Some children can only learn or relearn to walk through many hours of repeated, well-timed steps. Families and visiting therapists need a machine for this at home: a powered leg exoskeleton in a wheeled frame that rolls along as the child walks. A helper always walks behind, steers, and must be able to stop the legs at once. The child is put in from the front, faces forward, and must not drop if the power fails.

Homes have level floors without sills. Dealers deliver the machine, fit it to each child and repair it with hand tools, and it is refitted as the child grows.

The maker builds children's rehabilitation aids in a small machine and sewing shop. It will not order injection moulds or press dies for this volume, and its deburring barrel takes nothing over 300 mm.

| Need | Target or limit |
|---|---|
| Yearly volume | 100 |
| Child's mass | up to 35 kg |
| Hip to knee; knee to ankle | 290 to 330 mm each |
| Shoe | up to 230 by 90 mm |
| Spacing of the legs | adjustable by 80 mm |
| Hip motion | 15° back to 60° forward |
| Knee motion | to 75°, never past straight |
| Ankle motion | 15° each way |
| Hip and knee speed | 200°/s |
| Supply and running time | 25.2 V battery, 4 h |
| Doorway, rolling straight | 900 mm clear |
| Height | at most 1,600 mm |
| Helper's grip | 1.0 to 1.3 m high |
| Mass without child | at most 40 kg |
| Push sideways at a foot | 100 N, at any leg length |
| Helper's pull or push | 200 N without damage |
| Standard | IEC 80601-2-78 |

---

**Who carries the child**

A 35 kg child weighs about 350 N. If the legs carried it, each knee would hold that weight while bent. For the hip to stay level, the stance knee bends up to 34°. With 330 mm links the knee then stands 330 × sin 17° = 96 mm off the load line, and 350 N asks 34 N m at every step. That means heavier drives, and a child who drops when they lose power.

So a harness carries the child from a carriage on the frame, and the drives only swing the legs and push the frame along. The carriage rests on clamped collars, so a power cut changes nothing about its height.

**Two columns and nothing behind the heels**

A single mast behind the child needs a foot that joins the two side rails. At 15° of extension the trailing heel reaches 660 × sin 15° + 90 = 261 mm behind the hip. The hips hang 205 mm ahead of the columns, so the heel passes 56 mm behind them and would strike a cross member there. Two columns, each on its own rail with two castors, leave the floor clear. The carriage and the push handle tie the sides together, and the front stays open.

The child's weight puts 350 × 0.205 / 2 = 36 N m into each column. A 28.575 by 2 mm stainless tube has a section modulus of 1,038 mm³, which gives 35 MPa. With both legs raised, the masses given below put 88 N m into each, or 85 MPa. The rails use the same tube, and they set its wall. When the frame is about to tip forward, all 690 N of machine and child rest on the front wheels. After a pull backward these point forward, and stand 542 mm ahead of the base blocks. Each rail then carries 345 × 0.542 = 187 N m, or 180 MPa, and the tube yields at about 205. With a 1.5 mm wall it would be 228 MPa.

Bolts through thin tube either squeeze it or leave it loose. Here each frame bolt's head bears on a sleeve that passes through the near wall and presses the far wall against the bore.

**A thigh that is short enough**

The hip and knee drives ride on the links below their joints, in milled housings. If the thigh were straight, the hip housing's neck would end 227 mm below the hip, and the knee housing would reach 80 mm above the knee. No thigh under 307 mm would fit, and the brief asks for 290.

I therefore set the knee 118 mm behind the thigh bar. The distance from hip to knee then runs from √(118² + 260²) = 286 mm to √(118² + 360²) = 379 mm. The price is that the knee's zero shifts with length: the shortest thigh opens it by 0.8°. The stop is cut at 4°, and its pin may land 0.4° later, so at least 2.8° is left for play and no knee passes straight, but the longest thigh stays about 9° bent. Three shorter settings, down to 258 mm, would open the knee by up to 3.6° and leave less than 0.1°, which play can use up, so the bar has no seats for them.

The bars are 31.75 by 12.7 mm 6061, anodised. They slide in milled channels, and a thumb screw's cone draws them into seats 10 mm apart. At the longest setting, 100 N sideways at the sole acts about 550 mm from the thigh clamp, measured along the bar. With the seat and groove widths taken off, 449 mm³ remains: 55 N m gives 122 MPa, less than half of yield, and the twist beside it adds about 25 MPa in shear.

**One drive for four joints**

I estimate 21 N m for a swinging leg, and 33 N m for a loaded leg held straight out. Both are still to be tested. A worm gearmotor could give this, but it locks, and a raised leg would stay up when the power fails. A strain wave set drives back.

- Motor: 0.25 N m × 100 × 0.7 = 17.5 N m continuous, rated at 16. A swing's 21 N m exceeds that, so the motor's heating over a stride is still to be worked out. The 35 N m peak takes 0.5 N m from the motor, for short moves.
- Speed: 4,000 rpm / 100 = 40 rpm, or 240°/s.
- Reducer: size 17, rated 24 N m. The peak exceeds this, so its maker's limit for repeated peaks must be checked before a life test.
- Bearing: 100 N at a foot 850 mm below the hip is 85 N m. On a 42 mm roller circle that is 2 × 85 / 0.042 = 4.0 kN, against 8.36 kN.
- Output: six M4 on a 24 mm circle share 2.9 kN at peak. A pilot centres the link and a dowel in a radial slot clocks it.
- Stops: a hardened 6 mm pin runs in an arc slot at 31.75 mm radius and meets 1.1 kN at peak torque.

There is no brake. The drivers short the windings, so a raised leg sinks.

The ankle gets no drive. Each kilogram there adds about 6.5 N m to a leg held out, and only 2 N m is in reserve. A spring holds the toe up, and a pin in a slot limits the motion. The foot plate is 260 by 100 mm.

**Holding the child**

A back plate stands on 35 mm spacers, which bring the child's hips onto the drives' axis. A 56 by 4.76 mm hoop runs round the belt and carries the seat's three buckles. Half the child's weight on one arm, 130 mm ahead of the hoop's back, twists it with 23 N m: about 57 MPa in shear, against about 160 at yield. Cuffs have five fore-and-aft settings, so that the child's knee can be brought onto the drive's axis.

**Making a hundred**

The drive covers and the box's shell are vacuum-formed ABS, which needs only simple forms. Flat links are laser-cut; hip bracket and knee arm are turned over for the other leg, so one piece serves both. The link housings, knee blocks and length bars are milled. The pelvis plate, 578 mm long, does not fit the barrel, nor do the back plate and the 317 mm thigh housings, so their edges are broken on the mill. The pelvis plate's pockets and the column blocks' bores take out weight.

**Power and cables**

Drivers in the rear box would send 28 cores down each leg: three phase, five Hall and six encoder leads for each of two drives. With a driver board in each housing, one 8-core cable runs from box to hip and another from hip to knee, gripped by glands and with slack for the joints' travel. The stop button on the box breaks two relays in series and leaves the logic on.

**Assembly and service**

The four drives are built as units. The rails get columns, castors and collars; the carriage is lowered on, and the handle closes the top. Each leg is built on its own: the drives go into their housings, the lower leg joins the thigh by its bar, and the whole is hung by its slide plate. The harness is screwed on from inside the box, then battery, board and cables go in. Three screws free a drive cover, and the seat unbuckles for washing.

**Check against the brief**

The model below still lacks two changes called for here: the gas springs and upper collars for lifting the carriage, and longer rails against tipping. No machine may go to a family until they are made.

- Child's mass: to be load-tested; the column tubes and the hoop hold by calculation.
- Leg lengths (290 to 330 mm): met, 286 to 379 mm and 260 to 370 mm.
- Shoe (230 by 90 mm): met, on a plate of 260 by 100 mm.
- Leg spacing (80 mm): met, 106 mm.
- Hip (15° and 60°): met, at least 19° back and 79° forward at every length.
- Knee (75°): met, at least 89°, and at the brief's lengths the stop leaves about 3 to 6° of bend. At the shortest setting it leaves at least 2.8°, to be checked on each built leg.
- Ankle (15° each way): met, 20° and 25°.
- Speed: 240°/s by calculation; to be tested under load.
- Stop: at the carriage's drawn height, the button is 256 mm below the grip and about 100 mm ahead; reach and stopping time are to be tested.
- Running time: 252 Wh over 4 h allows 63 W on average; to be tested.
- Doorway (900 mm): met, 754 mm over the collar levers.
- Height (1,600 mm): met, 1,310 mm, or about 1,435 mm over the back rest with the carriage at its highest. Grip (1.0 to 1.3 m): met, 1,166 mm.
- Mass: estimated at 31 to 36 kg without the gas springs and the longer rails; to be weighed with them.
- Push at a foot: to be tested; the thigh bar and the hip bearing hold by calculation.
- Helper's force: missed, as less than 200 N tips the frame with its castors blocked; to be tested on longer rails. By calculation, 100 N at 0.35 m bends each handle tube to 85 MPa, and 100 N at 0.93 m bends each column to 90 MPa, or 175 with both legs raised.
- Volume: no moulds or dies are needed; the shop's hours for 100 a year are still to be worked out. Standard: missed while the carriage can fall as its height is set; the rest is to be tested.

The main weakness is forward tipping, and it sets the length of the rails. With the front castors 310 mm ahead of the columns, the hips would hang only 67 mm behind the front wheels' line when the castors trail. I estimate that the frame would then tip at about 9° in walking, 6.5° with the longest legs, and under 3° with both legs raised, or under 1° if they are also at their longest. With the front castors blocked, 50 to 70 N on the handle would lift the rear wheels.

So the front castors stand 540 mm ahead of the columns, and their wheels trail at 502 mm. With both legs straight out at their longest, I put the child's trunk, 23 kg, at 205 mm, the legs with the child's own, 24 kg, at 555 mm, and the other 23 kg at 65 mm. Their common centre lies (23 × 205 + 24 × 555 + 23 × 65) / 70 = 279 mm ahead of the columns. That is 223 mm behind the wheels' line and about 900 mm high, so the frame tips at about 14°, and in walking at about 25°. With the front castors blocked, it takes about 130 N on the handle to lift the rear wheels with the legs so raised, and about 190 N in walking. Pulled backward with the child standing upright and the rear castors blocked, it lifts its front wheels at about 160 N. All this misses the helper's 200 N, which needs 200 × 1,166 / 690 = 338 mm from the common centre to the wheels' line. So the front castors must go about 115 mm further forward and the rear ones 65 mm back, on thicker rails.

The longer rails make the base harder to steer round furniture. It still needs level floors and a helper at the handle. The masses are estimates, so both legs must not be raised together until the frame has passed the stability tests of IEC 60601-1 with both legs raised at their longest.

Still open: the carriage and legs, about 24 kg, are lifted by hand to set the height, before the child is put in. If they slip, they fall on hands or feet, so a gas spring beside each column must bear most of their weight, and a collar clamped above the carriage on each column must keep it from flying up when the legs are off. The springs' force and their mounts are to be worked out once the parts are weighed, and they add some mass. The hoop has one width, 240 mm inside. At the narrowest setting the thigh cuffs pass about 8 mm apart.

design.py (build123d, millimetres) builds the pieces and their assembly, and ends with product, the parts list, where each made piece names the folder of its shop programs. Its other words: bodies: what moves as one, the first standing still; joins: how the copies of a body hold; joints: a tree, each at 0 in the pose drawn; stops: copies that meet at the end of a range; couples: gears, screws, belts and cables; rolls: how it runs on the floor; springs: their two ends; cables: drawn only; order: each copy with the way it comes from, and how far; show: about six seconds of the product at work; along: threaded on before the wire is fixed; carries: the load of its use; yearly: how many are made in a year; spec: the ratings, loads, sizes and flows of such a product; drives: what moves each axis; tools: tool points with their payload; tolerances: datums, sizes and fits that matter, by piece. Part 1 of 5:

FILE: design.py
"""Child's gait-training exoskeleton in a wheeled frame. It faces -x; its left side is -y."""

import math
from contextlib import contextmanager
from functools import cache
from math import asin, atan2, cos, degrees, hypot, radians, sin, sqrt, tan

from build123d import *


# Stock plate and sheet
PLATE_5, PLATE_8, PLATE_10, PLATE_13, PLATE_16 = 4.76, 7.94, 9.53, 12.7, 15.88
SHEET_1, SHEET_2 = 1.52, 1.9
BOARD_T = 1.6
PITCH = {3: 0.5, 4: 0.7, 5: 0.8, 6: 1, 12: 1.75}  # ISO metric coarse
CLEAR = {3: 3.4, 4: 4.5, 5: 5.5, 6: 6.6}
EDGE_BREAK = 0.3  # milled on pieces too large to tumble
SEAM = 0.2  # under the trimmed rim of a formed cover
TIGHT, SEAT_TIGHT = 0.02, 0.01  # a pin's hole and a ball bearing's seat are this much under size
SNUG = {5: 5.3, 6: 6.3}  # for bolts that keep a tube from turning
CORE = {3: 2.5, 4: 3.3, 5: 4.2, 6: 5, 12: 10.2}

# Frame
COLUMN_Y, RAIL_Z, TOP_Z = 325, 155, 1310
TUBE_D, TUBE_WALL, TUBE_BORE = 28.575, 2, 28.8  # 1 1/8 inch tube, within 0.13
BLOCK_D, BLOCK_W, BLOCK_H, BLOCK_SOCKET = 72, 56, 112, 64  # depth of the socket
BLOCK_SCREWS = (16, 34, 52)  # from the block's open end
BLOCK_THROAT_D, BLOCK_THROAT_SHORT = 23, 5  # a lightening bore from the socket's floor ends short of the cross bore's axis
# A bolt's sleeve passes through the tube's near wall and clamps the far wall to the bore, so the tube is not squeezed. M6 takes 8 N m, M5 4.5
SLEEVE_TUBES, SLEEVE_HOLE = {5: (7.938, 1.2), 6: (9.525, 1.6)}, {5: 8.1, 6: 9.7}  # by thread: diameter and wall
BLOCK_SEAT, MOUNT_SEAT, HEAD_ROOM_D, HEAD_ROOM_DEEP = 21.2, 14.7, 11, 7.5  # the bolts' heads bear this far from the tube's axis
RAIL_IN_BLOCK, HANDLE_IN_BLOCK = 83, 92
BLOCK_RELIEF_D, BLOCK_RELIEFS, RELIEF_ROOF = 17, [(25.2, 0), (17.6, 17.5), (17.6, -17.5)], 2.5  # lightening bores from below, on both sides
COLUMN_FOOT = RAIL_Z + RAIL_IN_BLOCK - BLOCK_SOCKET
COLUMN_L = TOP_Z - BLOCK_H + BLOCK_SOCKET - COLUMN_FOOT
CASTOR_X = (-540, 150)  # with the rated child it tips forward at about 25 degrees in gait, and at 14 with both legs raised at their longest: it is for level floors, with a helper at the handle
MOUNT_NOSE, MOUNT_MOUTH, MOUNT_W, MOUNT_H, MOUNT_SOCKET = 30, 40, 40, 42, 30  # depth of the socket
MOUNT_SCREWS = (19, 32)  # from the stem
MOUNT_RELIEFS = {19: [(-18, 0)], 10: [(-2.5, -13), (-2.5, 13)]}  # by diameter
RAIL_ENDS = (CASTOR_X[0] + MOUNT_MOUTH - MOUNT_SOCKET, CASTOR_X[1] - MOUNT_MOUTH + MOUNT_SOCKET)
WHEEL_D, WHEEL_TRAIL, WHEEL_IN, WHEEL_OUT, TYRE_T = 100, 38, 18, 36, 5
STEM_TOP, STEM_L, HOOD_D, HOOD_TOP = RAIL_Z - MOUNT_H / 2, 18, 54, 104
COLLAR_D, COLLAR_H, COLLAR_BORE, COLLAR_SLIT = 62, 18, 28.75, 2
COLLAR_RELIEF_D, COLLAR_HINGE = 14, 4  # a bore opposite the slit leaves a hinge
COLLAR_SCREW_X, COLLAR_SEAT, COLLAR_SPOT, LOW_COLLAR_Z = 21, 14, 17, 510
HANDLE_D, HANDLE_WALL, HANDLE_BORE, HANDLE_R = 25.4, 0.9, 25.7, 42
PLUG_D, PLUG_RIM, PLUG_BORE, PLUG_L, PLUG_SQUEEZE = 29, 2, 18, 14, 0.3  # soft plugs in the handle's open ends
HANDLE_Z = TOP_Z - BLOCK_H + HANDLE_IN_BLOCK
HANDLE_NOSE, HANDLE_X, HANDLE_DROP, HANDLE_END_Y = 38, 184, 124, 70
JOINER_D, JOINER_WALL, JOINER_L, KNOB_Y, KNOB_TILT = 31.75, 3, 256, 118, 25
RING_D, RING_BORE, RING_L = 44, 32, 18

# Carriage
CHEEK_Z, SLEEVE_STEP, UPPER_SLEEVE_H, LOWER_SLEEVE_H = 786, 72, 90, 74
SLEEVE_BORE, SLEEVE_SCREW_X = 34, 12
SLEEVE_RELIEF_D, SLEEVE_RELIEFS = 15, [(23.4, -12.4), (26.2, 4), (18.7, 18.8)]
BUSH_BORE, BUSH_L, BUSH_FLANGE_D, BUSH_FLANGE_T = 29.1, 70, 42, 3  # pressed in, it runs with 0.3 to 0.6 on the tube
BUSH_GROOVE_D, BUSH_GROOVE_W, BUSH_GROOVE_AT = 31.8, 4.5, 45  # for the set screw that keeps the bush in
CARRIAGE_FOOT = CHEEK_Z - SLEEVE_STEP - LOWER_SLEEVE_H / 2 - BUSH_FLANGE_T
CARRIAGE_LIFT = TOP_Z - BLOCK_H - (CHEEK_Z + SLEEVE_STEP + UPPER_SLEEVE_H / 2 + BUSH_FLANGE_T)
CHEEK_X, CHEEK_H, CHEEK_SCREWS = (-36, 21), 164, (-38, 0, 38)
CHEEK_POCKET, CHEEK_SKIN = (34, 76), 1.5  # in its inner face, between the sleeves
PELVIS_X, PELVIS_Z, PELVIS_H = -32, 823, 170  # front face, middle, height
PELVIS_L = 2 * (COLUMN_Y - BLOCK_W / 2 - PLATE_8)
PELVIS_POCKETS = [(0, 60, 70, 32)] + [(s * x, y, w, h) for s in (-1, 1) for x, y, w, h in ((150, 57, 190, 30), (153.5, -20, 113, 34), (244, -20, 52, 34), (155, -63.5, 186, 9))]
PELVIS_SKIN, POCKET_SKIN = 2, 1.5  # under the battery, and under the narrow pockets
GUIDE_L, GUIDE_W, GUIDE_T, GUIDE_Y, GUIDE_Z, GUIDE_SCREWS = 176, 12.7, 9.525, 180, 858.5, (-60, 60)  # one over each hip slide
BOX_L, BOX_H, BOX_Z, BOX_R, BOX_WALL, BOX_DRAFT = 576, 275, 815, 14, 2, 3
BEZEL_T, BEZEL_WALL, WINDOW_L, WINDOW_H = 25.4, 2.5, 540, 142
BEZEL_SCREWS, BEZEL_BOSS_D = [(y, z) for y in (-170, 170) for z in (-78, 78)], 14  # on the pelvis plate
PILLARS, PILLAR_L = [(y, z) for y in (-256, 256) for z in (-70, 70)] + [(-45, 76), (45, 76)], 80  # two stand on either side of the stop button
BOX_GLAND_Y, BOX_GLAND_Z = 165, 16
STOP_AT, POWER_AT, CHARGE_AT = (0, 95), (60, 95), (-60, 95)  # on the back of the box
BUTTON_HOLE, M12_HOLE = 16.5, 12.2  # for 16 mm panel switches and M12 glands
BATTERY_L, BATTERY_H, BATTERY_T, BATTERY_Z = 135, 76, 70, 809
BATTERY_STRAP_W, BATTERY_SCREW, BATTERY_R = 50, 52, 7
BATTERY_PAD_T, BATTERY_PAD_ROOM = 3, 2
BATTERY_LEAD_D, BATTERY_LEAD_R, BATTERY_LEAD_Z = 4.5, 15, 50  # silicone leads of 4 mm2: diameter, and the inner one's bend radius and height
ANTENNA, ANTENNA_AT = (40, 10, 0.5), (200, 60)
MAIN_SIZE, MAIN_HOLES, MAIN_AT, MAIN_LIFT = 112, 102, (158, -22), 18

# Hip slides and arm rails
SLIDE_Z, SLIDE_H, SLIDE_IN, SLIDE_OUT = 803, 98, 130, 224
SLIDE_SCREW_Y, SLIDE_SCREW_Z, WIDTH_RANGE = (140, 184), 25, (-35, 18)  # the covers stay 25 from the columns
BRACKET_SCREWS, WASHER_T, NUT_PLATE_RIM, NUT_PLATE_WEB = (-38, 0, 38), 1.6, 9, 7.5
SLOT_COVER_WALL, SLOT_COVER_ROOF, SLOT_COVER_PLAY, SLOT_COVER_R = 2.5, 2, 1, 7  # shuts the slides' slots off from the box
ARM_Y, ARM_D, ARM_WALL, ARM_L = 210, 22.225, 2, 285
ARM_HOLES, ARM_HOLE_D, ARM_FIRST_HOLE, ARM_STEP = 12, 6.4, 48, 18
ARM_PIN_D, ARM_PIN_GRIP, ARM_PIN_HOLES = 6.35, 25.7, {-1: 8, 1: 11}  # a ball lock pin 1/4 x 1 inch, in whichever of the grip tube's two holes the pad leaves free
SOCKET_W, SOCKET_H, SOCKET_L, SOCKET_FOOT_L, SOCKET_FOOT_T, SOCKET_SCREW_Z = 28, 36, 36, 66, 8, 25
SOCKET_FLOOR, SOCKET_BOLT, SOCKET_BORE = 4, 22, 22.4
ARM_ROOT_X = PELVIS_X - PLATE_10 - SOCKET_FLOOR
GRIP_D, GRIP_WALL, GRIP_R, GRIP_START_X, GRIP_X, GRIP_TOP = 25.4, 1.5, 55, -228, -497, 900
FOAM_D, PAD_D, PAD_L = 33, 54, 185
PAD_X = {-1: -248, 1: -90}  # the pads slide along their rails

# Legs. A link's Z points outward from the drive's output face, and its Y up the link.
HIP_X, HIP_Z, OUTPUT_Y = -205, 670, 165
KNEE_BACK, KNEE_DOWN, SHANK_L = 118, 270, 300
CRANK = degrees(atan2(KNEE_BACK, KNEE_DOWN))  # the thigh bar points this far ahead of the line from hip to knee
LEFT, RIGHT = -1, 1
POSE = {LEFT: (-23, 4, 17), RIGHT: (27, 4, 6)}  # hip, knee and ankle, in flexion
# The hip stops 25 short of the grip. The shortest thigh opens the knee by 0.8 degrees; its stop leaves at least 2.8 there for play, so no knee passes straight.
HIP_RANGE, KNEE_RANGE, ANKLE_RANGE = (-25, 80), (4, 90), (-20, 25)
THIGH_TRAVEL, SHANK_TRAVEL = (-10, 90), (-40, 70)
HIP_EGG, KNEE_EGG, EGG_SIDE_R = (90, 40, 150), (80, 32, 140), 330  # head radius, tail radius, distance between them
HOUSING_IN, HOUSING_FLOOR, HOUSING_RIM, HOUSING_WALL = 2, 4.5, 22, 3
NECK_W, THIGH_NECK, SHANK_NECK = 52, 227, 209
BAR_W, BAR_T, BAR_Z, CHANNEL_W, CHANNEL_WALL = 31.75, 12.7, 6, 32, 4
BAR_HEAD = 43  # from the drive's axis, with the link at its shortest
GROOVE_W, GROOVE_DEEP, GROOVE_OVER, STUD_D = 5.556, 2, 0.3, 6  # the stop screw's groove
STOP_SCREW_AT, DRAG_SCREW_AT = (10.5, 10), (-8.5, 10)  # on a clamp cap
SEAT_D, SEAT_HOLE_D, SEAT_STEP, KNOB_TIP_D, KNOB_TURNS = 9.5, 3.4, 10, 1.5, 5  # a length knob's cone draws the bar into the nearest of a row of seats
SEAT_DEEP = (SEAT_D - KNOB_TIP_D) / 2
TICK_W, TICK_DEEP, TICK_L, LONG_TICK_L = 1.191, 0.3, 4, 8  # the length is read at the cap's lower edge
COLLAR_STUD, LENGTH_STUD, KNOB_STUD = 30, 20, 12  # M6 studs of levers and knobs
CAP_L, CAP_T, CAP_TONGUE, CAP_SCREW = 34, 8, 2.9, (21, 10)
KNEE_BLOCK_DOWN, KNEE_BLOCK_L, KNEE_BLOCK_SCREW, KNEE_BOLT_Y = 306, 72, (21, 28), 18.5
KNEE_WINDOW_D, KNEE_WINDOW_AT = 38, (60, 192)  # radius and angle; a key reaches the cover's upper screw through it
DRIVER_SIZE, DRIVER_DOWN, DRIVER_LIFT = (66, 88), 83, 3
DRIVER_HOLES, DRIVER_BOSS_DOWN, SUPPORT_D, SUPPORTS = (46, 40), 95, 8, [(-20, -54), (20, -54)]
RIB_W, RIB_FLARE, YOKE_BORE, YOKE_DROP = 8, (46, -30), 73, 12  # the channel's walls run on as ribs into a yoke round the drive
THIGH_GLANDS, SHANK_GLAND, GLAND_Z = (12, 20), 10, 12  # angles down the rear flanks; with the knee fully bent, the shank's gland stays behind the thigh's
POST_D, POST_R, POST_ANGLES = 9.525, 50, (90, 200, 340)
COVER_PIN_D, COVER_PIN_IN, COVER_PIN_ANGLE, COVER_PIN_DEEP = 4, 4.7, 32, 7  # two pins steady the cover's tail
COVER_H, COVER_WALL, HIP_FACE_R, KNEE_FACE_R, COVER_TAIL_IN = 79, 2, 64, 58, 42
HIP_RING_R, KNEE_RING_R, BEAD_W, BEAD_H, COVER_TRIM = 54, 47, 10, 1.5, 5
LINK_HEAD_R, STOP_PIN_D, STOP_SLOT_W, STOP_MARGIN = 42, 6, 7, 0.4  # a pin lands this many degrees beyond the range
STOP_PIN_L, STOP_PIN_Z, GUARD_W, GUARD_SPAN, GUARD_T = 24, -8, 17, 116, 1
HIP_SLOT, KNEE_SLOT = [-90 - CRANK - a for a in HIP_RANGE[::-1]], [CRANK - 90 + a for a in KNEE_RANGE]  # where the stop pins run
BRACKET_ARM_W, BRACKET_FRONT_X, BRACKET_BACK_X, BRACKET_TOP_W = 50, -85, -51, 22

# Drive, with heights from the output face, and those of the motor from the circular spline's seat
DRIVE_D, DRIVE_WAIST, DRIVE_NECK, DRIVE_PCD, PAD_OUTER_D, PAD_TOP = 72, (52, 23, 31), (62, 39), 63.5, 80, 10
ROLLER_BORE, ROLLER_D, ROLLER_W, ROLLER_Z = 30, 55, 10, 8  # crossed roller bearing 30 x 55 x 10
ROLLER_PITCH, ROLLER_TRACK = 42.1, 2.687
HUB_D, PILOT_D, PILOT_L, OUTPUT_PCD, DOWEL_D, DOWEL_R = 38, 12, 4, 24, 3, 15.5
DOWEL_L, DOWEL_OUT = 10, 5  # the output dowel stands this far out of the hub
DOWEL_SLOT_W, DOWEL_SLOT_L, DOWEL_SLOT_DEEP = DOWEL_D + TIGHT, 5, DOWEL_OUT + 0.5  # radial, so that the pilot alone centres a link
SEAL_D, SEAL_W, SEAL_Z = 48, 4, 3.5  # lip seal 38 x 48 x 4
DISC_T, CUP_ROOM_D, NIP = 2.5, 46, 0.15  # the housing's seat is shorter than the roller bearing by NIP, so the screws clamp its outer ring
SHIM_T = 0.2  # the disc lies flat on the hub; the shim is picked to nip the inner ring by 0.01 to 0.02
HUB_TOP = ROLLER_Z + ROLLER_W + SHIM_T
CUP_DOWEL_Z, CUP_DOWEL_ZONE = 14, 0.02  # the zone in which their axes lie, from the spigot
DIAMOND_D, DIAMOND_L, DIAMOND_LAND, DIAMOND_ANGLE = 2.98, 6, 1, 30  # the cup dowels' heads are relieved toward the axis and away from it
SPLINE_D, SPLINE_W, SPLINE_PCD, SPLINE_PITCH_D = 60, 6.5, 54, 43.2  # strain wave set, size 17
CUP_L, CUP_BOSS_D, CUP_BOSS_T, CUP_BORE, CUP_PCD = 21.4, 27.2, 3.6, 11, 19
WAVE_HUB_D, WAVE_TOP, WAVE_BORE, WAVE_SCREW_Z, RATIO = 18.8, 11.1, 8, 8.8, 100
CUP_Z = HUB_TOP + DISC_T
SPIGOT_TOP = CUP_Z + 3
SPLINE_Z = CUP_Z + CUP_L
SKIRT_H, SKIRT_GAP, O_RING_D, O_RING_ROOM = 4.5, 0.15, 1.5, (64, 1.05)  # the O-ring is squeezed 20%
MOTOR_PLATE_TOP, MOTOR_PLATE_SEAT, CAN_FLANGE_D, CAN_FLANGE_T, CAN_PCD = 17.8, 14.2, 68, 4, 62
CAN_D, CAN_ROOF, CAN_TOP, LEAD_Z, LEAD_HOLE, LEAD_ANGLES = 55, 39.4, 46.4, 36.8, 4.6, (255, 285)
STATOR_D, STATOR_BORE, STACK_L, STACK_Z, WINDING_H, ROTOR_BORE = 50, 35, 8, 22.8, 4, 26  # frameless motor 50 x 8
ROTOR_BEARING = (10, 19, 5)  # bearing 6800, sealed
WAVE_WASHER_OD, WAVE_WASHER_ID, WAVE_WASHER_T, WAVE_WASHER_HIGH = 18.6, 15.3, 0.25, 1
WAVE_WASHER_TURNS = 3  # nested: they hold the rotor down when a sinking leg pushes the wave generator out of its cup
SHAFT_BORE, SHAFT_FLAT, ROD_D, ROD_THREAD, ROD_L, ROD_Z = 4.2, 3.2, 3, 6, 80, 10
ROD_PILOT_D, ROD_PILOT_L, ROD_TAP_DEEP, ROD_BUSH = 3.02, 8, 15, (3, 6, 4)  # the rod stands in a reamed pilot, and its top runs in a sintered bush 3 x 6 x 4
SHAFT_FLAT_W, SHAFT_RELIEF_D, SHAFT_RELIEF_PCD = 3.175, 4.5, 18.5
MAGNET_D, MAGNET_T, HOLDER_D, HOLDER_L = 6, 2.5, 9, 8
ENCODER_D, ENCODER_LIFT, ENCODER_SCREW_R = 40, 6, 15

# Connectors as (width, depth, height of the socket, height with its plug), and their places and turns on the boards
CONNECTORS = {
    "Bus connector": (12.7, 7.4, 9.9, 17.6), "Phase connector": (22.9, 8.6, 12, 22), "Hall connector": (11.9, 4.5, 6, 8), "Encoder connector": (13.9, 4.5, 6, 8),
    "Sensor connector": (10.8, 4.2, 4, 7.2), "Switch connector": (7.5, 5.8, 7, 9.8), "Battery connector": (15.6, 8.1, 16, 24),
}
DRIVER_SOCKETS = {"J1": ("Bus connector", 0, -5), "J2": ("Bus connector", 0, -33), "J3": ("Phase connector", 0, 21.5),
    "J4": ("Hall connector", 28, 36, 90), "J5": ("Encoder connector", -28, 36, -90)}
MAIN_SOCKETS = {
    "J1": ("Battery connector", -37, 8), "J2": ("Bus connector", -37, -44), "J3": ("Bus connector", -18, -44),
    "J4": ("Switch connector", -34, 48), "J5": ("Switch connector", -14, 48), "J6": ("Switch connector", 6, 48),
}
SENSOR_SOCKET_Y, BUS_D, BUS_R = 13, 6.5, 24
XT60_PITCH, XT60_HOLE = 7.2, 4.5  # XT60 pins

# Ankle and foot
EYE_R, ANKLE_CAP_D, ANKLE_CAP_T = 23, 22, 4
PIN_SEAT_D, PIN_HEAD_D, PIN_HEAD_T = 20, 24, 2.5  # the ankle pin is pressed into its bracket up to its head
ANKLE_BUSH, ANKLE_FLANGE_D, ANKLE_FLANGE_T, ANKLE_PLAY = (12, 14, 7), 20, 1, 0.3  # flanged composite bush 12 x 14 x 7
ANKLE_STOP_R, ANKLE_STOP_L, ANKLE_FAN = 32, 20, (23, 42)
SPRING_TOP, SPRING_LUG, SPRING_Z, ANCHOR_D = 41, (-60, -14), 29, 6
SPRING_WIRE, SPRING_D = 2.2, 18
ANKLE_H, SOLE_T, INSOLE_T = 100, 15, 1.5
SOLE_HEEL, SOLE_TOE, SOLE_W, FOOT_W, FOOT_HEEL, HEEL_R = 90, -180, 116, 100, 86, 38
FOOT_SCREWS = (20, -5, -30)
FOOT_SKIN, FOOT_RIM, FOOT_RIBS, FOOT_RIB_W, FOOT_BOSS = 2, 5, (30, -40, -108), 5, 18  # the plate is pocketed from below
HEEL_H, HEEL_SIDE_H, HEEL_RIVET, INSTEP_TILT = 75, 37, (-50, 49), 35
INSTEP_R, INSTEP_H, INSTEP_PAD = 34, 74, (38, 4)  # bend radius; height over the rivets; the pad's width and thickness
RIVET_STEP, RIVET_WASHER_T = 12, 0.8
FOOT_MIDDLE = BAR_Z - ANKLE_FLANGE_T - PLATE_8 - SHEET_2 - FOOT_W / 2

# Cuffs, back support and harness
WEB_T, WEB_W, NARROW_WEB_W, CLOTH_T, CUFF_T, CUFF_GAP = 1.5, 38, 25, 3, 5, 6  # webbing, heavy cloth, padded cloth
BUCKLE_H, BUCKLE_BAR_R, BUCKLE_OVER = 8.5, 2, 21  # its bars are this much further apart than its strap is wide
BAR_AXIS_Z = WEB_T + BUCKLE_BAR_R
CUFF_TAIL, LONG_TAIL, TAIL_TIP, LOOSE_TAIL, SEWN_TAIL = 20, 45, 3, 60, 24  # how far a strap's tail follows its band, in degrees; lengths of straight tails
# A padded band's outside as (width, depth, height, corner radius at its base, corner radius at its opening)
THIGH_BAND, SHANK_BAND, GROIN_BAND, BELT_BAND = (108, 122, 64, 41, 41), (108, 112, 62, 41, 41), (108, 150, 54, 25, 41), (240, 157, 76, 40, 55)
THIGH_CUFF_AT, CUFF_SCREWS = (56, 225), DRIVER_HOLES[1]
SHELL_H, SHELL_LIP, SHELL_FLAT = 54, 26, 56
SHELL_STEP, SHELL_SETTINGS, THIGH_SETTING, SHANK_SETTING = 11.5, 5, 0, 4  # its rows of holes set a cuff fore and aft, until the child's knee lies on the drive's axis
WEB_WASHER_D, WEB_WASHER_T, WEB_SCREWS = 12, 1, [(-6, -10), (6, 10)]
SHIN_PAD_W, SHIN_PAD_LAP, SHIN_PAD_DROP, SHIN_BLOCK = 70, 14, 82, (52, 46, 12)
BACK_SPACER, BACK_SPACER_D, BACK_SPACER_TAP = 35, 19.05, 13.5  # their length puts the child's hips on the drives' axis
BACK_SCREWS = [(y, z) for y in (-45, 45) for z in (763, 870)]
BACK_FOOT_Z, BACK_KNEE_Z, BACK_TOP_L, BACK_LEAN, BACK_BEND_R = 750, 1018, 108, 32, 20
BACK_W, BACK_FOAM_T, BACK_COVER_T, BACK_PAD_LAP = 290, 20, 1.5, 10  # the pad reaches this far past the plate's foot and stem
BACK_STEM_W, BACK_WING_Z, BACK_EAR, BACK_TOP_W = 124, 872, 12, 200
BACK_WINDOWS = [(778, 0, 36, 56), (828, 0, 44, 24), (1022, 0, 204, 76)] + [(942, y, 100, 34) for y in (-117, 117)]
BACK_PAD_T = BACK_FOAM_T + BACK_COVER_T
BACK_X = PELVIS_X - BACK_SPACER - PLATE_5  # front face of the back plate
STRAP_SLOT_W, STRAP_SLOT_PLAY, FOAM_SLOT_W = 5, 2, 15
# The shoulder straps pass over the top or through one of three slots, 470 to 308 above the hips; each slot has two tapped holes over it
BACK_FLAP_L, SHOULDER_SCREWS, SHOULDER_SLOTS, LOW_SLOT_Z = 36, (10, 26), (42, 87), 978  # from the plate's top
# The chest strap passes through one of three pairs of slots, 318 to 230 above the hips, so that it stays under the child's armpits
CHEST_Z, CHEST_STEP, CHEST_SETTINGS = 988, 44, 3
CHEST_DEEP, CHEST_FLAT, CHEST_R, CHEST_EDGE_R, CHEST_BUCKLE_AT = 130, 134, 56, 2, 55  # the buckles' place, from the back pad
BELT_Z, BELT_SCREWS, BELT_WASHER_D = 830, (-10, 10), 15
HOOP_H, HOOP_R, HOOP_TIP, HOOP_SCREWS = 56, 50, 24, (48, 17)  # the hoop stiffens the belt and reaches over the seat
HANGER_DROP, HANGER_TOP, LAY = 12, 22, 0.1  # a buckle's bar under the hoop; two layers of webbing lie this far apart
SEAT_W, SEAT_WING, SEAT_RISE, SEAT_R = 116, (104, 76), 52, 20
VEST_Z, VEST_W, VEST_STRAP_Y, VEST_STRAP_W, VEST_SHOULDER_L, VEST_BUCKLE_AT = 1014, 200, 72, 56, 76, 58
VEST_CHEST_BEND, VEST_COLLAR_L, VEST_SHOULDER_R, VEST_STRIP_DROP, VEST_FLAP = (0.5, 40, 60), 36, 40, 80, (38, 104)
GROIN_AT, GROIN_TILT = (-195, 66, 548), 35
RISER_X, RISER_R, RISER_LAP = GROIN_AT[0], 10, 57  # the risers stand over the loops' middle

UP, DOWN = (Align.CENTER, Align.CENTER, Align.MIN), (Align.CENTER, Align.CENTER, Align.MAX)


# ---------------------------------------------------------------- features


def bore(d, depth):
    """A hole down from each of the current locations."""
    Cylinder(d / 2, depth, align=DOWN, mode=Mode.SUBTRACT)


def tapped(m, depth):
    """A blind metric thread, with its core hole three pitches deeper."""
    bore(m, depth)
    bore(CORE[m], depth + 3 * PITCH[m] + 0.5)


def countersunk(m, depth):
    """A clearance hole that takes an ISO 10642 head."""
    bore(CLEAR[m], depth)
    Cone(CLEAR[m] / 2, 1.12 * m, 1.12 * m - CLEAR[m] / 2, align=DOWN, mode=Mode.SUBTRACT)


def facing(origin, way):
    return Location(Plane(origin, z_dir=way))


def polar(r, angle):
    return r * cos(radians(angle)), r * sin(radians(angle))


def outline(*corners):
    """A face through corners (x, y) or (x, y, radius)."""
    with BuildSketch(mode=Mode.PRIVATE) as sketch:
        with BuildLine():
            Polyline(*[c[:2] for c in corners], close=True)
        make_face()
        for c in corners:
            if len(c) > 2:
                fillet(sketch.vertices().sort_by_distance(c[:2])[0], c[2])
    face = sketch.face()
    return face if face.normal_at().Z > 0 else -face


def half_section(*corners):
    """The section of a turned piece through corners (r, z) or (r, z, chamfer)."""
    points = []
    for k, c in enumerate(corners):
        here = Vector(c[0], 0, c[1])
        beside = [Vector(n[0], 0, n[1]) for n in (corners[k - 1], corners[(k + 1) % len(corners)])]
        points += [here + (n - here).normalized() * c[2] for n in beside] if len(c) > 2 else [here]
    return Face(Wire.make_polygon(points))


def blend(radius):
    """Rounds the current sketch's inside corners, or with a negative radius its outside corners."""
    offset(amount=radius)
    offset(amount=-radius)


def arc_slot(r, start, end, width):
    with BuildSketch(mode=Mode.PRIVATE) as slot:
        SlotArc(Edge.make_three_point_arc(*[polar(r, a) for a in (start, (start + end) / 2, end)]), width)
    return slot.face()


def k_factor(t, radius):
    return 0.38 if radius <= t else 0.43 if radius <= 3 * t else 0.5


def flats(t, legs):
    """For a strip along X with legs (flat length, bend angle, inner radius): where each flat starts in the blank, and where it goes."""
    x, place, found = 0, Location(), [(0, Location())]
    for length, angle, radius in legs:
        centre, allowance = t + radius if angle > 0 else -radius, radians(abs(angle)) * (radius + k_factor(t, radius) * t)
        place = place * Pos(x + length, 0, centre) * Rot(0, -angle, 0) * Pos(-x - length - allowance, 0, -centre)
        x += length + allowance
        found.append((x, place))
    return found


def folded(blank, t, legs=(), both=False):
    """A blank of thickness t, bent at its legs; both: the same bends lie toward -X too."""
    solids = []
    for turn in (Location(), Rot(0, 0, 180))[: 1 + both]:
        face, starts = turn * blank, flats(t, legs)
        band = lambda a, b: (face & Pos((a + b) / 2, 0) * Face.make_rect(b - a, 2000)).faces()
        for k, (x, place) in enumerate(starts):
            end = x + legs[k][0] if k < len(legs) else 2000
            solids += [turn * place * Solid.extrude(f, (0, 0, t)) for f in band(x if k or both else -2000, end)]
            for f in band(end, starts[k + 1][0]) if k < len(legs) else ():
                box, (_, angle, radius) = f.bounding_box(), legs[k]
                cut = Face(Wire.make_polygon([(end, box.min.Y, 0), (end, box.max.Y, 0), (end, box.max.Y, t), (end, box.min.Y, t)]))
                axis = Axis((end, 0, t + radius), (0, -1, 0)) if angle > 0 else Axis((end, 0, -radius), (0, 1, 0))
                solids.append(turn * place * Solid.revolve(cut, abs(angle), axis))
    with BuildPart() as piece:
        add(solids)
    return piece.part


# ---------------------------------------------------------------- frame


COLUMN_HOLES = [z for s in BLOCK_SCREWS for z in (BLOCK_SOCKET - s, COLUMN_L - BLOCK_SOCKET + s)]
RAIL_HOLES = [x for s in MOUNT_SCREWS for x in (CASTOR_X[0] + s, CASTOR_X[1] - s)]
ARM_HOLE_PLACES = [ARM_FIRST_HOLE + k * ARM_STEP for k in range(ARM_HOLES)]


def tube_section(d, wall, plane=Plane.XY):
    return plane * Face(Wire.make_circle(d / 2), [Wire.make_circle(d / 2 - wall)])


def sleeved_holes(m, d, places):
    """Across a tube, from places on its axis: the near wall passes the bolt's sleeve, the far wall the bolt."""
    with Locations(*[place * Pos(0, 0, d) for place in places]):
        bore(SLEEVE_HOLE[m], d)
        bore(SNUG[m], 2 * d)


def bolt_sleeve(m, seat, radius):
    """From the bolt's head to a saddle that fits the inside of a tube along X."""
    with BuildPart() as sleeve:
        extrude(tube_section(*SLEEVE_TUBES[m], Plane.XY.offset(-radius)), radius + seat)
        with BuildSketch(Plane.YZ):
            Circle(radius)
            Rectangle(2 * radius, seat, align=(Align.CENTER, Align.MIN))
        extrude(amount=radius, both=True, mode=Mode.INTERSECT)
    return sleeve.part


def make_bolt_sleeve():
    return bolt_sleeve(6, BLOCK_SEAT, TUBE_D / 2 - TUBE_WALL)


def make_handle_bolt_sleeve():
    return bolt_sleeve(6, BLOCK_SEAT, HANDLE_D / 2 - HANDLE_WALL)


def make_mount_sleeve():
    return bolt_sleeve(5, MOUNT_SEAT, TUBE_D / 2 - TUBE_WALL)


def make_column():
    with BuildPart() as column:
        extrude(tube_section(TUBE_D, TUBE_WALL), COLUMN_L)
        sleeved_holes(6, TUBE_D, [facing((0, 0, z), (0, 1, 0)) for z in COLUMN_HOLES])
    return column.part


def base_rail(side):
    with BuildPart() as rail:
        extrude(tube_section(TUBE_D, TUBE_WALL, Plane.YZ.offset(RAIL_ENDS[0])), RAIL_ENDS[1] - RAIL_ENDS[0])
        sleeved_holes(6, TUBE_D, [facing((0, 0, 0), (0, side, 0))])
        sleeved_holes(5, TUBE_D, [Pos(x, 0, 0) for x in RAIL_HOLES])
    return rail.part


def make_left_base_rail():
    return base_rail(LEFT)


def make_right_base_rail():
    return base_rail(RIGHT)


def block_section():
    return half_section((0, BLOCK_SOCKET), (TUBE_BORE / 2, BLOCK_SOCKET), (TUBE_BORE / 2, 0, 0.8), (BLOCK_D / 2, 0, 1.5), (BLOCK_D / 2, BLOCK_H, 1.5), (0, BLOCK_H))


def reliefs(d, places, z, way, height):
    with Locations(*[facing((side * x, y, z), (0, 0, way)) for side in (-1, 1) for x, y in places]):
        bore(d, height - RELIEF_ROOF)


def column_block(cross_d, cross_z, *underside):
    """Takes a column in its open end, at z = 0, and a tube across."""
    with BuildPart() as block:
        revolve(block_section(), Axis.Z)
        Box(2 * BLOCK_D, BLOCK_W, 3 * BLOCK_H, mode=Mode.INTERSECT)
        with Locations(facing((BLOCK_D, 0, cross_z), (1, 0, 0))):
            bore(cross_d, 2 * BLOCK_D)
        with Locations((0, 0, cross_z - BLOCK_THROAT_SHORT)):
            bore(BLOCK_THROAT_D, cross_z)
        with Locations(*[facing((0, BLOCK_W / 2, z), (0, 1, 0)) for z in (*BLOCK_SCREWS, cross_z)]):
            bore(HEAD_ROOM_D, HEAD_ROOM_DEEP)
            bore(SLEEVE_HOLE[6], BLOCK_W / 2)
            bore(6, BLOCK_W)
        reliefs(BLOCK_RELIEF_D, BLOCK_RELIEFS, *underside, BLOCK_H)
    return block.part


def make_base_block():
    return column_block(TUBE_BORE, RAIL_IN_BLOCK, BLOCK_H, 1)


def make_top_block():
    return column_block(HANDLE_BORE, HANDLE_IN_BLOCK, 0, -1)


def make_castor_mount():
    with BuildPart() as mount:
        with BuildSketch(Plane.XY.offset(-MOUNT_H / 2)):
            with Locations(((MOUNT_MOUTH - MOUNT_NOSE) / 2, 0)):
                RectangleRounded(MOUNT_MOUTH + MOUNT_NOSE, MOUNT_W, 4)
        extrude(amount=MOUNT_H)
        chamfer(mount.edges().group_by(Axis.Z)[0] + mount.edges().group_by(Axis.Z)[-1], 2)
        with Locations(facing((MOUNT_MOUTH, 0, 0), (1, 0, 0))):
            bore(TUBE_BORE, MOUNT_SOCKET)
        with Locations(*[(x, 0, MOUNT_H / 2) for x in MOUNT_SCREWS]):
            bore(9, MOUNT_H / 2)
            bore(5, MOUNT_H)
        with Locations(facing((0, 0, -MOUNT_H / 2), (0, 0, -1))):
            tapped(12, STEM_L + 3)  # castor stem M12
        for d, places in MOUNT_RELIEFS.items():
            with Locations(*[facing((x, y, -MOUNT_H / 2), (0, 0, -1)) for x, y in places]):
                bore(d, MOUNT_H - RELIEF_ROOF)
    return mount.part


def collar_section():
    return half_section((COLLAR_BORE / 2, 0, 0.5), (COLLAR_D / 2, 0, 1), (COLLAR_D / 2, COLLAR_H, 1), (COLLAR_BORE / 2, COLLAR_H, 0.5))


def make_height_collar():
    with BuildPart() as collar:
        revolve(collar_section(), Axis.Z)
        with Locations(facing((COLLAR_SCREW_X, COLLAR_D / 2, COLLAR_H / 2), (0, 1, 0))):
            bore(11, COLLAR_D / 2 - COLLAR_SEAT)
            bore(CLEAR[6], COLLAR_D / 2)
            bore(6, COLLAR_D)
        with Locations(facing((COLLAR_SCREW_X, -COLLAR_D / 2, COLLAR_H / 2), (0, -1, 0))):
            bore(11, COLLAR_D / 2 - COLLAR_SPOT)
        with Locations((COLLAR_HINGE + (COLLAR_RELIEF_D - COLLAR_D) / 2, 0, COLLAR_H)):
            bore(COLLAR_RELIEF_D, COLLAR_H)
        Box(COLLAR_D, COLLAR_SLIT, 3 * COLLAR_H, align=(Align.MIN, Align.CENTER, Align.CENTER), mode=Mode.SUBTRACT)
    return collar.part


def handle_half(side):
    """From the top block backward, down, and in toward the other half."""
    with BuildPart() as handle:
        with BuildLine() as path:
            FilletPolyline((-HANDLE_NOSE, 0, 0), (HANDLE_X, 0, 0), (HANDLE_X, 0, -HANDLE_DROP), (HANDLE_X, side * (HANDLE_END_Y - COLUMN_Y), -HANDLE_DROP), radius=HANDLE_R)
        sweep(tube_section(HANDLE_D, HANDLE_WALL, Plane.YZ.offset(-HANDLE_NOSE)), path.wire())
        sleeved_holes(6, HANDLE_D, [facing((0, 0, 0), (0, side, 0))])
    return handle.part


def make_left_handle():
    return handle_half(LEFT)


def make_right_handle():
    return handle_half(RIGHT)


def make_handle_sleeve():
    with BuildPart() as sleeve:
        extrude(tube_section(JOINER_D, JOINER_WALL, Plane.XY.offset(-JOINER_L / 2)), JOINER_L)
        with Locations(*[facing((JOINER_D / 2, 0, z), (1, 0, 0)) for z in (-KNOB_Y, KNOB_Y)]):
            bore(CLEAR[6], JOINER_D / 2)
    return sleeve.part


def handle_ring_section():
    return half_section((RING_BORE / 2, -RING_L / 2, 0.5), (RING_D / 2, -RING_L / 2, 1.5), (RING_D / 2, RING_L / 2, 1.5), (RING_BORE / 2, RING_L / 2, 0.5))


def make_handle_ring():
    with BuildPart() as ring:
        revolve(handle_ring_section(), Axis.Z)
        with Locations(facing((RING_D / 2, 0, 0), (1, 0, 0))):
            bore(6, RING_D / 2)
    return ring.part


# ---------------------------------------------------------------- carriage


def sleeve_section(height):
    return half_section((SLEEVE_BORE / 2, -height / 2, 0.8), (BLOCK_D / 2, -height / 2, 1), (BLOCK_D / 2, height / 2, 1), (SLEEVE_BORE / 2, height / 2, 0.8))


def carriage_sleeve(height, up):
    """up: 1 if the bush's flange is on top, -1 if below."""
    with BuildPart() as sleeve:
        revolve(sleeve_section(height), Axis.Z)
        Box(2 * BLOCK_D, BLOCK_W, 2 * height, mode=Mode.INTERSECT)
        with Locations(*[facing((x, -BLOCK_W / 2, 0), (0, -1, 0)) for x in (-SLEEVE_SCREW_X, SLEEVE_SCREW_X)]):
            tapped(5, 9.5)
        with Locations(facing((0, -BLOCK_W / 2, up * (height / 2 - BUSH_GROOVE_AT)), (0, -1, 0))):
            bore(4, BLOCK_W / 2)
        reliefs(SLEEVE_RELIEF_D, SLEEVE_RELIEFS, -height / 2, -1, height)
    return sleeve.part


def make_upper_sleeve():
    return carriage_sleeve(UPPER_SLEEVE_H, 1)


def make_lower_sleeve():
    return carriage_sleeve(LOWER_SLEEVE_H, -1)


def bush_section():
    r = SLEEVE_BORE / 2 + 0.04  # pressed into the sleeve
    return half_section((BUSH_BORE / 2, -BUSH_L, 0.5), (r, -BUSH_L, 0.8), (r, 0), (BUSH_FLANGE_D / 2, 0),
        (BUSH_FLANGE_D / 2, BUSH_FLANGE_T, 0.5), (BUSH_BORE / 2, BUSH_FLANGE_T, 0.5))


def make_sleeve_bush():
    with BuildPart() as bush:
        revolve(bush_section(), Axis.Z)
        extrude(tube_section(BUSH_FLANGE_D, (BUSH_FLANGE_D - BUSH_GROOVE_D) / 2, Plane.XY.offset(-BUSH_GROOVE_AT)), BUSH_GROOVE_W / 2, both=True, mode=Mode.SUBTRACT)
    return bush.part


def make_carriage_cheek():
    with BuildPart() as cheek:
        with BuildSketch():
            with Locations((sum(CHEEK_X) / 2, 0)):
                RectangleRounded(CHEEK_X[1] - CHEEK_X[0], CHEEK_H, 5)
        extrude(amount=PLATE_8)
        with BuildSketch():
            RectangleRounded(*CHEEK_POCKET, 7)
        extrude(amount=PLATE_8 - CHEEK_SKIN, mode=Mode.SUBTRACT)
        with Locations(*[(PELVIS_X + PLATE_10 / 2, y, PLATE_8) for y in CHEEK_SCREWS]):
            countersunk(5, PLATE_8)
        with Locations(*[facing((x, y, 0), (0, 0, -1)) for x in (-SLEEVE_SCREW_X, SLEEVE_SCREW_X) for y in (-SLEEVE_STEP, SLEEVE_STEP)]):
            countersunk(5, PLATE_8)
    return cheek.part


MAIN_SCREWS = [(MAIN_AT[0] + a * MAIN_HOLES / 2, MAIN_AT[1] + b * MAIN_HOLES / 2) for a in (-1, 1) for b in (-1, 1)]
BATTERY_SCREWS = [(0, BATTERY_Z - PELVIS_Z + z) for z in (-BATTERY_SCREW, BATTERY_SCREW)]


def make_pelvis_plate():
    """X across the robot, Y up, the front face on z = 0."""
    slot = (SLIDE_SCREW_Y[0] + WIDTH_RANGE[0] - 3, SLIDE_SCREW_Y[1] + WIDTH_RANGE[1] + 3)
    with BuildPart() as plate:
        Box(PELVIS_L, PELVIS_H, PLATE_10, align=UP)
        with BuildSketch(Plane.XY.offset(PELVIS_SKIN)), Locations((0, BATTERY_Z - PELVIS_Z)):
            RectangleRounded(BATTERY_L + 1, BATTERY_H + 1, BATTERY_R)
        extrude(amount=PLATE_10, mode=Mode.SUBTRACT)
        with BuildSketch(Plane.XY.offset(POCKET_SKIN)):
            for x, y, w, h in PELVIS_POCKETS:
                with Locations((x, y)):
                    RectangleRounded(w, h, BATTERY_R if h > 2 * BATTERY_R else h / 3)
        extrude(amount=PLATE_10, mode=Mode.SUBTRACT)
        with BuildSketch():  # the hip slides' screws run in these
            with Locations((0, SLIDE_Z - PELVIS_Z)), GridLocations(sum(slot), 2 * SLIDE_SCREW_Z, 2, 2):
                SlotOverall(slot[1] - slot[0], CLEAR[6])
        extrude(amount=PLATE_10, mode=Mode.SUBTRACT)
        holes = {CLEAR[6]: [(y, z - PELVIS_Z) for y, z in BACK_SCREWS],
            4: [(s * GUIDE_Y + y, GUIDE_Z - PELVIS_Z) for s in (-1, 1) for y in GUIDE_SCREWS] + PILLARS + BATTERY_SCREWS, 3: MAIN_SCREWS, CLEAR[4]: BEZEL_SCREWS}
        for d, places in holes.items():
            with Locations(*[(x, y, PLATE_10) for x, y in places]):
                bore(d, PLATE_10)
        with Locations(*[facing((s * PELVIS_L / 2, CHEEK_Z - PELVIS_Z + y, PLATE_10 / 2), (s, 0, 0)) for s in (-1, 1) for y in CHEEK_SCREWS]):
            tapped(5, 14)
    return plate.part


def make_guide_bar():
    with BuildPart() as bar:
        Box(GUIDE_L, GUIDE_W, GUIDE_T, align=UP)
        with Locations(*[(x, 0, GUIDE_T) for x in GUIDE_SCREWS]):
            countersunk(4, GUIDE_T)
    return bar.part


def make_box_bezel():
    """The front of the box, with its window; the front face on z = 0."""
    seat, middle = BEZEL_T - PLATE_10, PELVIS_Z - BOX_Z
    with BuildPart() as bezel:
        with BuildSketch():
            RectangleRounded(BOX_L, BOX_H, BOX_R)
        extrude(amount=BEZEL_T)
        chamfer(bezel.edges().group_by(Axis.Z)[0], 2)
        with BuildSketch(Plane.XY.offset(BEZEL_WALL)):
            for way in (-1, 1):
                near, far = middle + way * (WINDOW_H / 2 + BEZEL_WALL), way * (BOX_H / 2 - BEZEL_WALL)
                with Locations((0, (near + far) / 2)):
                    RectangleRounded(BOX_L - 2 * BEZEL_WALL, abs(far - near), BOX_R - BEZEL_WALL)
            with Locations(*[(x, y + middle) for x, y in BEZEL_SCREWS]):
                Circle(BEZEL_BOSS_D / 2, mode=Mode.SUBTRACT)
            blend(-5)
        extrude(amount=BEZEL_T, mode=Mode.SUBTRACT)
        with BuildSketch(Plane.XY.offset(seat)):  # room for the pelvis plate
            RectangleRounded(BOX_L - 2 * BEZEL_WALL, BOX_H - 2 * BEZEL_WALL, BOX_R - BEZEL_WALL)
            with Locations((0, middle)):
                Rectangle(2 * BOX_L, PELVIS_H + 1)
        extrude(amount=BEZEL_T, mode=Mode.SUBTRACT)
        with BuildSketch():
            with Locations((0, middle)):
                RectangleRounded(WINDOW_L, WINDOW_H, 5)  # corner radius
        extrude(amount=BEZEL_T, mode=Mode.SUBTRACT)
        with Locations(*[(x, y + middle, seat) for x, y in BEZEL_SCREWS]):
            bore(5, 10.5)  # heat-set insert M4
    return bezel.part


def box_body(wall, below=0):
    """The rear of the box, or the room in it."""
    slope = below * tan(radians(BOX_DRAFT)) - wall
    with BuildPart(mode=Mode.PRIVATE) as box:
        with BuildSketch(Plane.XY.offset(-below)):
            RectangleRounded(BOX_L + 2 * slope, BOX_H + 2 * slope, BOX_R + 4 + slope)
        extrude(amount=PILLAR_L + BOX_WALL - wall + below, taper=BOX_DRAFT)
        fillet(box.edges().group_by(Axis.Z)[-1], 10 - wall)
    return box.part


BOX_GLANDS = {s: Pos(s * BOX_GLAND_Y, -BOX_H / 2 + BOX_GLAND_Z * tan(radians(BOX_DRAFT)), BOX_GLAND_Z) * Rot(90 - BOX_DRAFT, 0, 0) for s in (LEFT, RIGHT)}
BOX_PILLARS = [(x, y + PELVIS_Z - BOX_Z) for x, y in PILLARS]


def make_box_shell():
    with BuildPart() as shell:
        add(box_body(0))
        add(box_body(BOX_WALL, 1), mode=Mode.SUBTRACT)
        split(bisect_by=Plane.XY.offset(SEAM))
        for d, places in ((CLEAR[4], BOX_PILLARS), (BUTTON_HOLE, [STOP_AT, POWER_AT]), (M12_HOLE, [CHARGE_AT])):
            with Locations(*[(x, y, PILLAR_L + 2 * BOX_WALL) for x, y in places]):
                bore(d, 3 * BOX_WALL)
        with Locations(*BOX_GLANDS.values()):
            Cylinder(M12_HOLE / 2, 4 * BOX_WALL, mode=Mode.SUBTRACT)
    return shell.part


def battery_strap_blank():
    r = 2
    legs = [(BATTERY_H / 2 + 0.5 - r, 90, r), (BATTERY_T + BATTERY_PAD_ROOM + PELVIS_SKIN - PLATE_10 - 2 * r - SHEET_1, -90, r)]
    foot = flats(SHEET_1, legs)[-1][0] + BATTERY_SCREW - (BATTERY_H / 2 + 0.5 + SHEET_1 + r)
    with BuildSketch() as blank:
        RectangleRounded(2 * (foot + 7), BATTERY_STRAP_W, 4)
        with GridLocations(2 * foot, 0, 2, 1):
            Circle(CLEAR[4] / 2, mode=Mode.SUBTRACT)
    return blank.face(), SHEET_1, legs, True


def make_battery_strap():
    return folded(*battery_strap_blank())


def circuit_board(shape, holes, d):
    with BuildPart() as board:
        with BuildSketch():
            add(shape)
            with Locations(*holes):
                Circle(d / 2, mode=Mode.SUBTRACT)
        extrude(amount=BOARD_T)
    return board.part


MAIN_BOARD_HOLES = [(x - MAIN_AT[0], y - MAIN_AT[1]) for x, y in MAIN_SCREWS]
DRIVER_BOARD_HOLES = [(a * DRIVER_HOLES[0] / 2, DRIVER_DOWN - DRIVER_BOSS_DOWN + b * DRIVER_HOLES[1] / 2) for a in (-1, 1) for b in (-1, 1)]
ENCODER_BOARD_HOLES = [(-ENCODER_SCREW_R, 0), (ENCODER_SCREW_R, 0)]


def make_main_board():
    blank = circuit_board(Rectangle(MAIN_SIZE, MAIN_SIZE), MAIN_BOARD_HOLES, 3.2)
    with BuildPart() as board:
        add(blank)
        with Locations((*MAIN_SOCKETS["J1"][1:], BOARD_T)), GridLocations(XT60_PITCH, 0, 2, 1):
            bore(XT60_HOLE, BOARD_T)
    return board.part


def make_driver_board():
    return circuit_board(Rectangle(*DRIVER_SIZE), DRIVER_BOARD_HOLES, 4.3)


def make_encoder_board():
    return circuit_board(Circle(ENCODER_D / 2), ENCODER_BOARD_HOLES, 3.2)

# ---------------------------------------------------------------- hip slides and arm rails

SLIDE_SCREWS = [(y, z) for y in SLIDE_SCREW_Y for z in (-SLIDE_SCREW_Z, SLIDE_SCREW_Z)]
NUT_PLATE_SIZE = (SLIDE_SCREW_Y[1] - SLIDE_SCREW_Y[0] + 2 * NUT_PLATE_RIM, 2 * (SLIDE_SCREW_Z + NUT_PLATE_RIM))


def make_slide_plate():
    """X outward from the robot's middle; the face on the pelvis plate is z = 0."""
    with BuildPart() as plate:
        with BuildSketch():
            with Locations(((SLIDE_IN + SLIDE_OUT) / 2, 0)):
                RectangleRounded(SLIDE_OUT - SLIDE_IN, SLIDE_H, 5)
        extrude(amount=PLATE_10)
        with Locations(*[(x, y, PLATE_10) for x, y in SLIDE_SCREWS]):
            bore(CLEAR[6], PLATE_10)
        with Locations(*[(ARM_Y, y, PLATE_10) for y in (-SOCKET_SCREW_Z, SOCKET_SCREW_Z)]):
            bore(6, PLATE_10)
        with Locations(*[facing((OUTPUT_Y - PLATE_16 / 2, y, 0), (0, 0, -1)) for y in BRACKET_SCREWS]):
            countersunk(6, PLATE_10)
    return plate.part


def make_nut_plate():
    with BuildPart() as plate:
        with BuildSketch():
            with Locations((sum(SLIDE_SCREW_Y) / 2, 0)):
                RectangleRounded(*NUT_PLATE_SIZE, 8)
                RectangleRounded(NUT_PLATE_SIZE[0] - 2 * NUT_PLATE_WEB, NUT_PLATE_SIZE[1] - 4 * NUT_PLATE_RIM, 5, mode=Mode.SUBTRACT)
                RectangleRounded(NUT_PLATE_SIZE[0] - 4 * NUT_PLATE_RIM, NUT_PLATE_SIZE[1] - 2 * NUT_PLATE_WEB, 5, mode=Mode.SUBTRACT)
        extrude(amount=PLATE_10)
        with Locations(*[(x, y, PLATE_10) for x, y in SLIDE_SCREWS]):
            bore(6, PLATE_10)
    return plate.part


def make_slot_cover():
    """A tray over a nut plate's whole travel; its rim is bonded to the pelvis plate all round, so nothing gets into the box by the slots."""
    length, height = NUT_PLATE_SIZE[0] + WIDTH_RANGE[1] - WIDTH_RANGE[0] + 2 * SLOT_COVER_PLAY, NUT_PLATE_SIZE[1] + 2 * SLOT_COVER_PLAY
    with BuildPart() as tray:
        with BuildSketch():
            RectangleRounded(length + 2 * SLOT_COVER_WALL, height + 2 * SLOT_COVER_WALL, SLOT_COVER_R + SLOT_COVER_WALL)
        extrude(amount=PLATE_13)
        with BuildSketch():
            RectangleRounded(length, height, SLOT_COVER_R)
        extrude(amount=PLATE_13 - SLOT_COVER_ROOF, mode=Mode.SUBTRACT)
    return tray.part


def stop_slot(r, start, end):
    """The slot whose ends a stop pin meets at these angles."""
    play = degrees((STOP_SLOT_W - STOP_PIN_D) / 2 / r)
    return arc_slot(r, start + play, end - play, STOP_SLOT_W)


def output_face(t, start, end):
    """Cuts a link to take a drive's output: pilot, screws, the dowel's slot in both faces (one for each leg), and the slot in which the stop pin runs."""
    extrude(stop_slot(DRIVE_PCD / 2, start - STOP_MARGIN, end + STOP_MARGIN), t, dir=(0, 0, 1), mode=Mode.SUBTRACT)
    with Locations((0, 0, t)):
        bore(PILOT_D, t)
        with PolarLocations(OUTPUT_PCD / 2, 6):
            bore(CLEAR[4], t)
    with BuildSketch(mode=Mode.PRIVATE) as slot, Locations((0, DOWEL_R)):
        SlotOverall(DOWEL_SLOT_L, DOWEL_SLOT_W, rotation=90)
    for z, way in ((0, 1), (t, -1)):
        extrude(Pos(0, 0, z) * slot.sketch, DOWEL_SLOT_DEEP, dir=(0, 0, way), mode=Mode.SUBTRACT)


def make_slot_guard():
    """Keeps fingers out of the stop pin's slot."""
    with BuildPart() as guard:
        extrude(arc_slot(DRIVE_PCD / 2, -GUARD_SPAN / 2, GUARD_SPAN / 2, GUARD_W), GUARD_T, dir=(0, 0, 1))
    return guard.part


def make_hip_bracket():
    """About the hip's axis; X backward, Y up."""
    foot, front, back = (x - HIP_X for x in (PELVIS_X - PLATE_10, BRACKET_FRONT_X, BRACKET_BACK_X))
    middle, half = SLIDE_Z - HIP_Z, BRACKET_ARM_W / 2
    low, high = middle - SLIDE_H / 2 + 2, middle + SLIDE_H / 2 - 2
    with BuildPart() as bracket:
        with BuildSketch():
            add(outline((0, -half), (back, -half, 40), (back, low, 6), (foot, low), (foot, high), (foot - BRACKET_TOP_W, high, 8), (front, low, 40), (front, half, 25), (0, half)))
            Circle(LINK_HEAD_R)
        extrude(amount=PLATE_16)
        output_face(PLATE_16, *HIP_SLOT)
        with Locations(*[facing((foot, middle + y, PLATE_16 / 2), (1, 0, 0)) for y in BRACKET_SCREWS]):
            tapped(6, 12.5)
    return bracket.part


def make_arm_socket():
    with BuildPart() as socket:
        with BuildSketch():
            RectangleRounded(SOCKET_W, SOCKET_FOOT_L, 10)
        extrude(amount=SOCKET_FOOT_T)
        with BuildSketch():
            RectangleRounded(SOCKET_W, SOCKET_H, 8)
        extrude(amount=SOCKET_L)
        with Locations((0, 0, SOCKET_L)):
            bore(SOCKET_BORE, SOCKET_L - SOCKET_FLOOR)
        with Locations((0, -SOCKET_SCREW_Z, SOCKET_FOOT_T), (0, SOCKET_SCREW_Z, SOCKET_FOOT_T)):
            bore(CLEAR[6], SOCKET_FOOT_T)
        with Locations(facing((0, SOCKET_H / 2, SOCKET_BOLT), (0, 1, 0))):
            bore(9, SOCKET_H / 2)  # the head bears on the rail
            bore(5, SOCKET_H)
    return socket.part


def make_arm_rail():
    with BuildPart() as rail:
        extrude(tube_section(ARM_D, ARM_WALL), ARM_L)
        with Locations(facing((0, ARM_D, SOCKET_BOLT - SOCKET_FLOOR), (0, 1, 0))):
            bore(SNUG[5], 2 * ARM_D)
        with Locations(*[facing((ARM_D, 0, z), (1, 0, 0)) for z in ARM_HOLE_PLACES]):
            bore(ARM_HOLE_D, 2 * ARM_D)
    return rail.part


ARM_PIN_X = {side: ARM_ROOT_X - ARM_HOLE_PLACES[k] for side, k in ARM_PIN_HOLES.items()}


def grip_path(start):
    return FilletPolyline((start, 0, 0), (GRIP_X, 0, 0), (GRIP_X, 0, GRIP_TOP - SLIDE_Z), radius=GRIP_R).wire()


def make_grip_tube():
    path = grip_path(GRIP_START_X)
    with BuildPart() as tube:
        sweep(tube_section(GRIP_D, GRIP_WALL, Plane.YZ.offset(GRIP_START_X)), path)
        with Locations(*[facing((x, GRIP_D, 0), (0, 1, 0)) for x in ARM_PIN_X.values()]):
            bore(ARM_HOLE_D, 2 * GRIP_D)
    return tube.part


# ---------------------------------------------------------------- thigh and shank


def egg_side(head, tail, length):
    """The centre of an egg outline's flank on the +X side."""
    y = ((EGG_SIDE_R - tail) ** 2 - (EGG_SIDE_R - head) ** 2 - length**2) / (2 * length)
    return Vector(-sqrt((EGG_SIDE_R - head) ** 2 - y * y), y)


def egg(head, tail, length, z=0):
    """Four tangent arcs: the head about the origin, the tail below it, and two flanks."""
    centre = egg_side(head, tail, length)
    high, low = (-centre).normalized(), (Vector(0, -length) - centre).normalized()
    a, b, c = (centre + way * EGG_SIDE_R + Vector(0, 0, z) for way in (high, (high + low).normalized(), low))
    other = lambda p: Vector(-p.X, p.Y, z)
    arcs = [(a, (0, head, z), other(a)), (other(a), other(b), other(c)), (other(c), (0, -length - tail, z), c), (c, b, a)]
    return Face(Wire([Edge.make_three_point_arc(*points) for points in arcs]))


def rim_place(centre, radius, angle):
    return facing(centre + Vector(*polar(radius, angle), GLAND_Z), (*polar(1, angle), 0))


THIGH_PORTS = [rim_place(egg_side(*HIP_EGG), EGG_SIDE_R, -a) for a in THIGH_GLANDS]
SHANK_PORTS = [rim_place(egg_side(*KNEE_EGG), EGG_SIDE_R, -SHANK_GLAND)]
DRIVER_BOSSES = [(x, y - DRIVER_DOWN) for x, y in DRIVER_BOARD_HOLES]


def cover_pins(shape):
    at = egg_side(*shape) + Vector(*polar(EGG_SIDE_R - COVER_PIN_IN, -COVER_PIN_ANGLE))
    return [(-at.X, at.Y), (at.X, at.Y)]
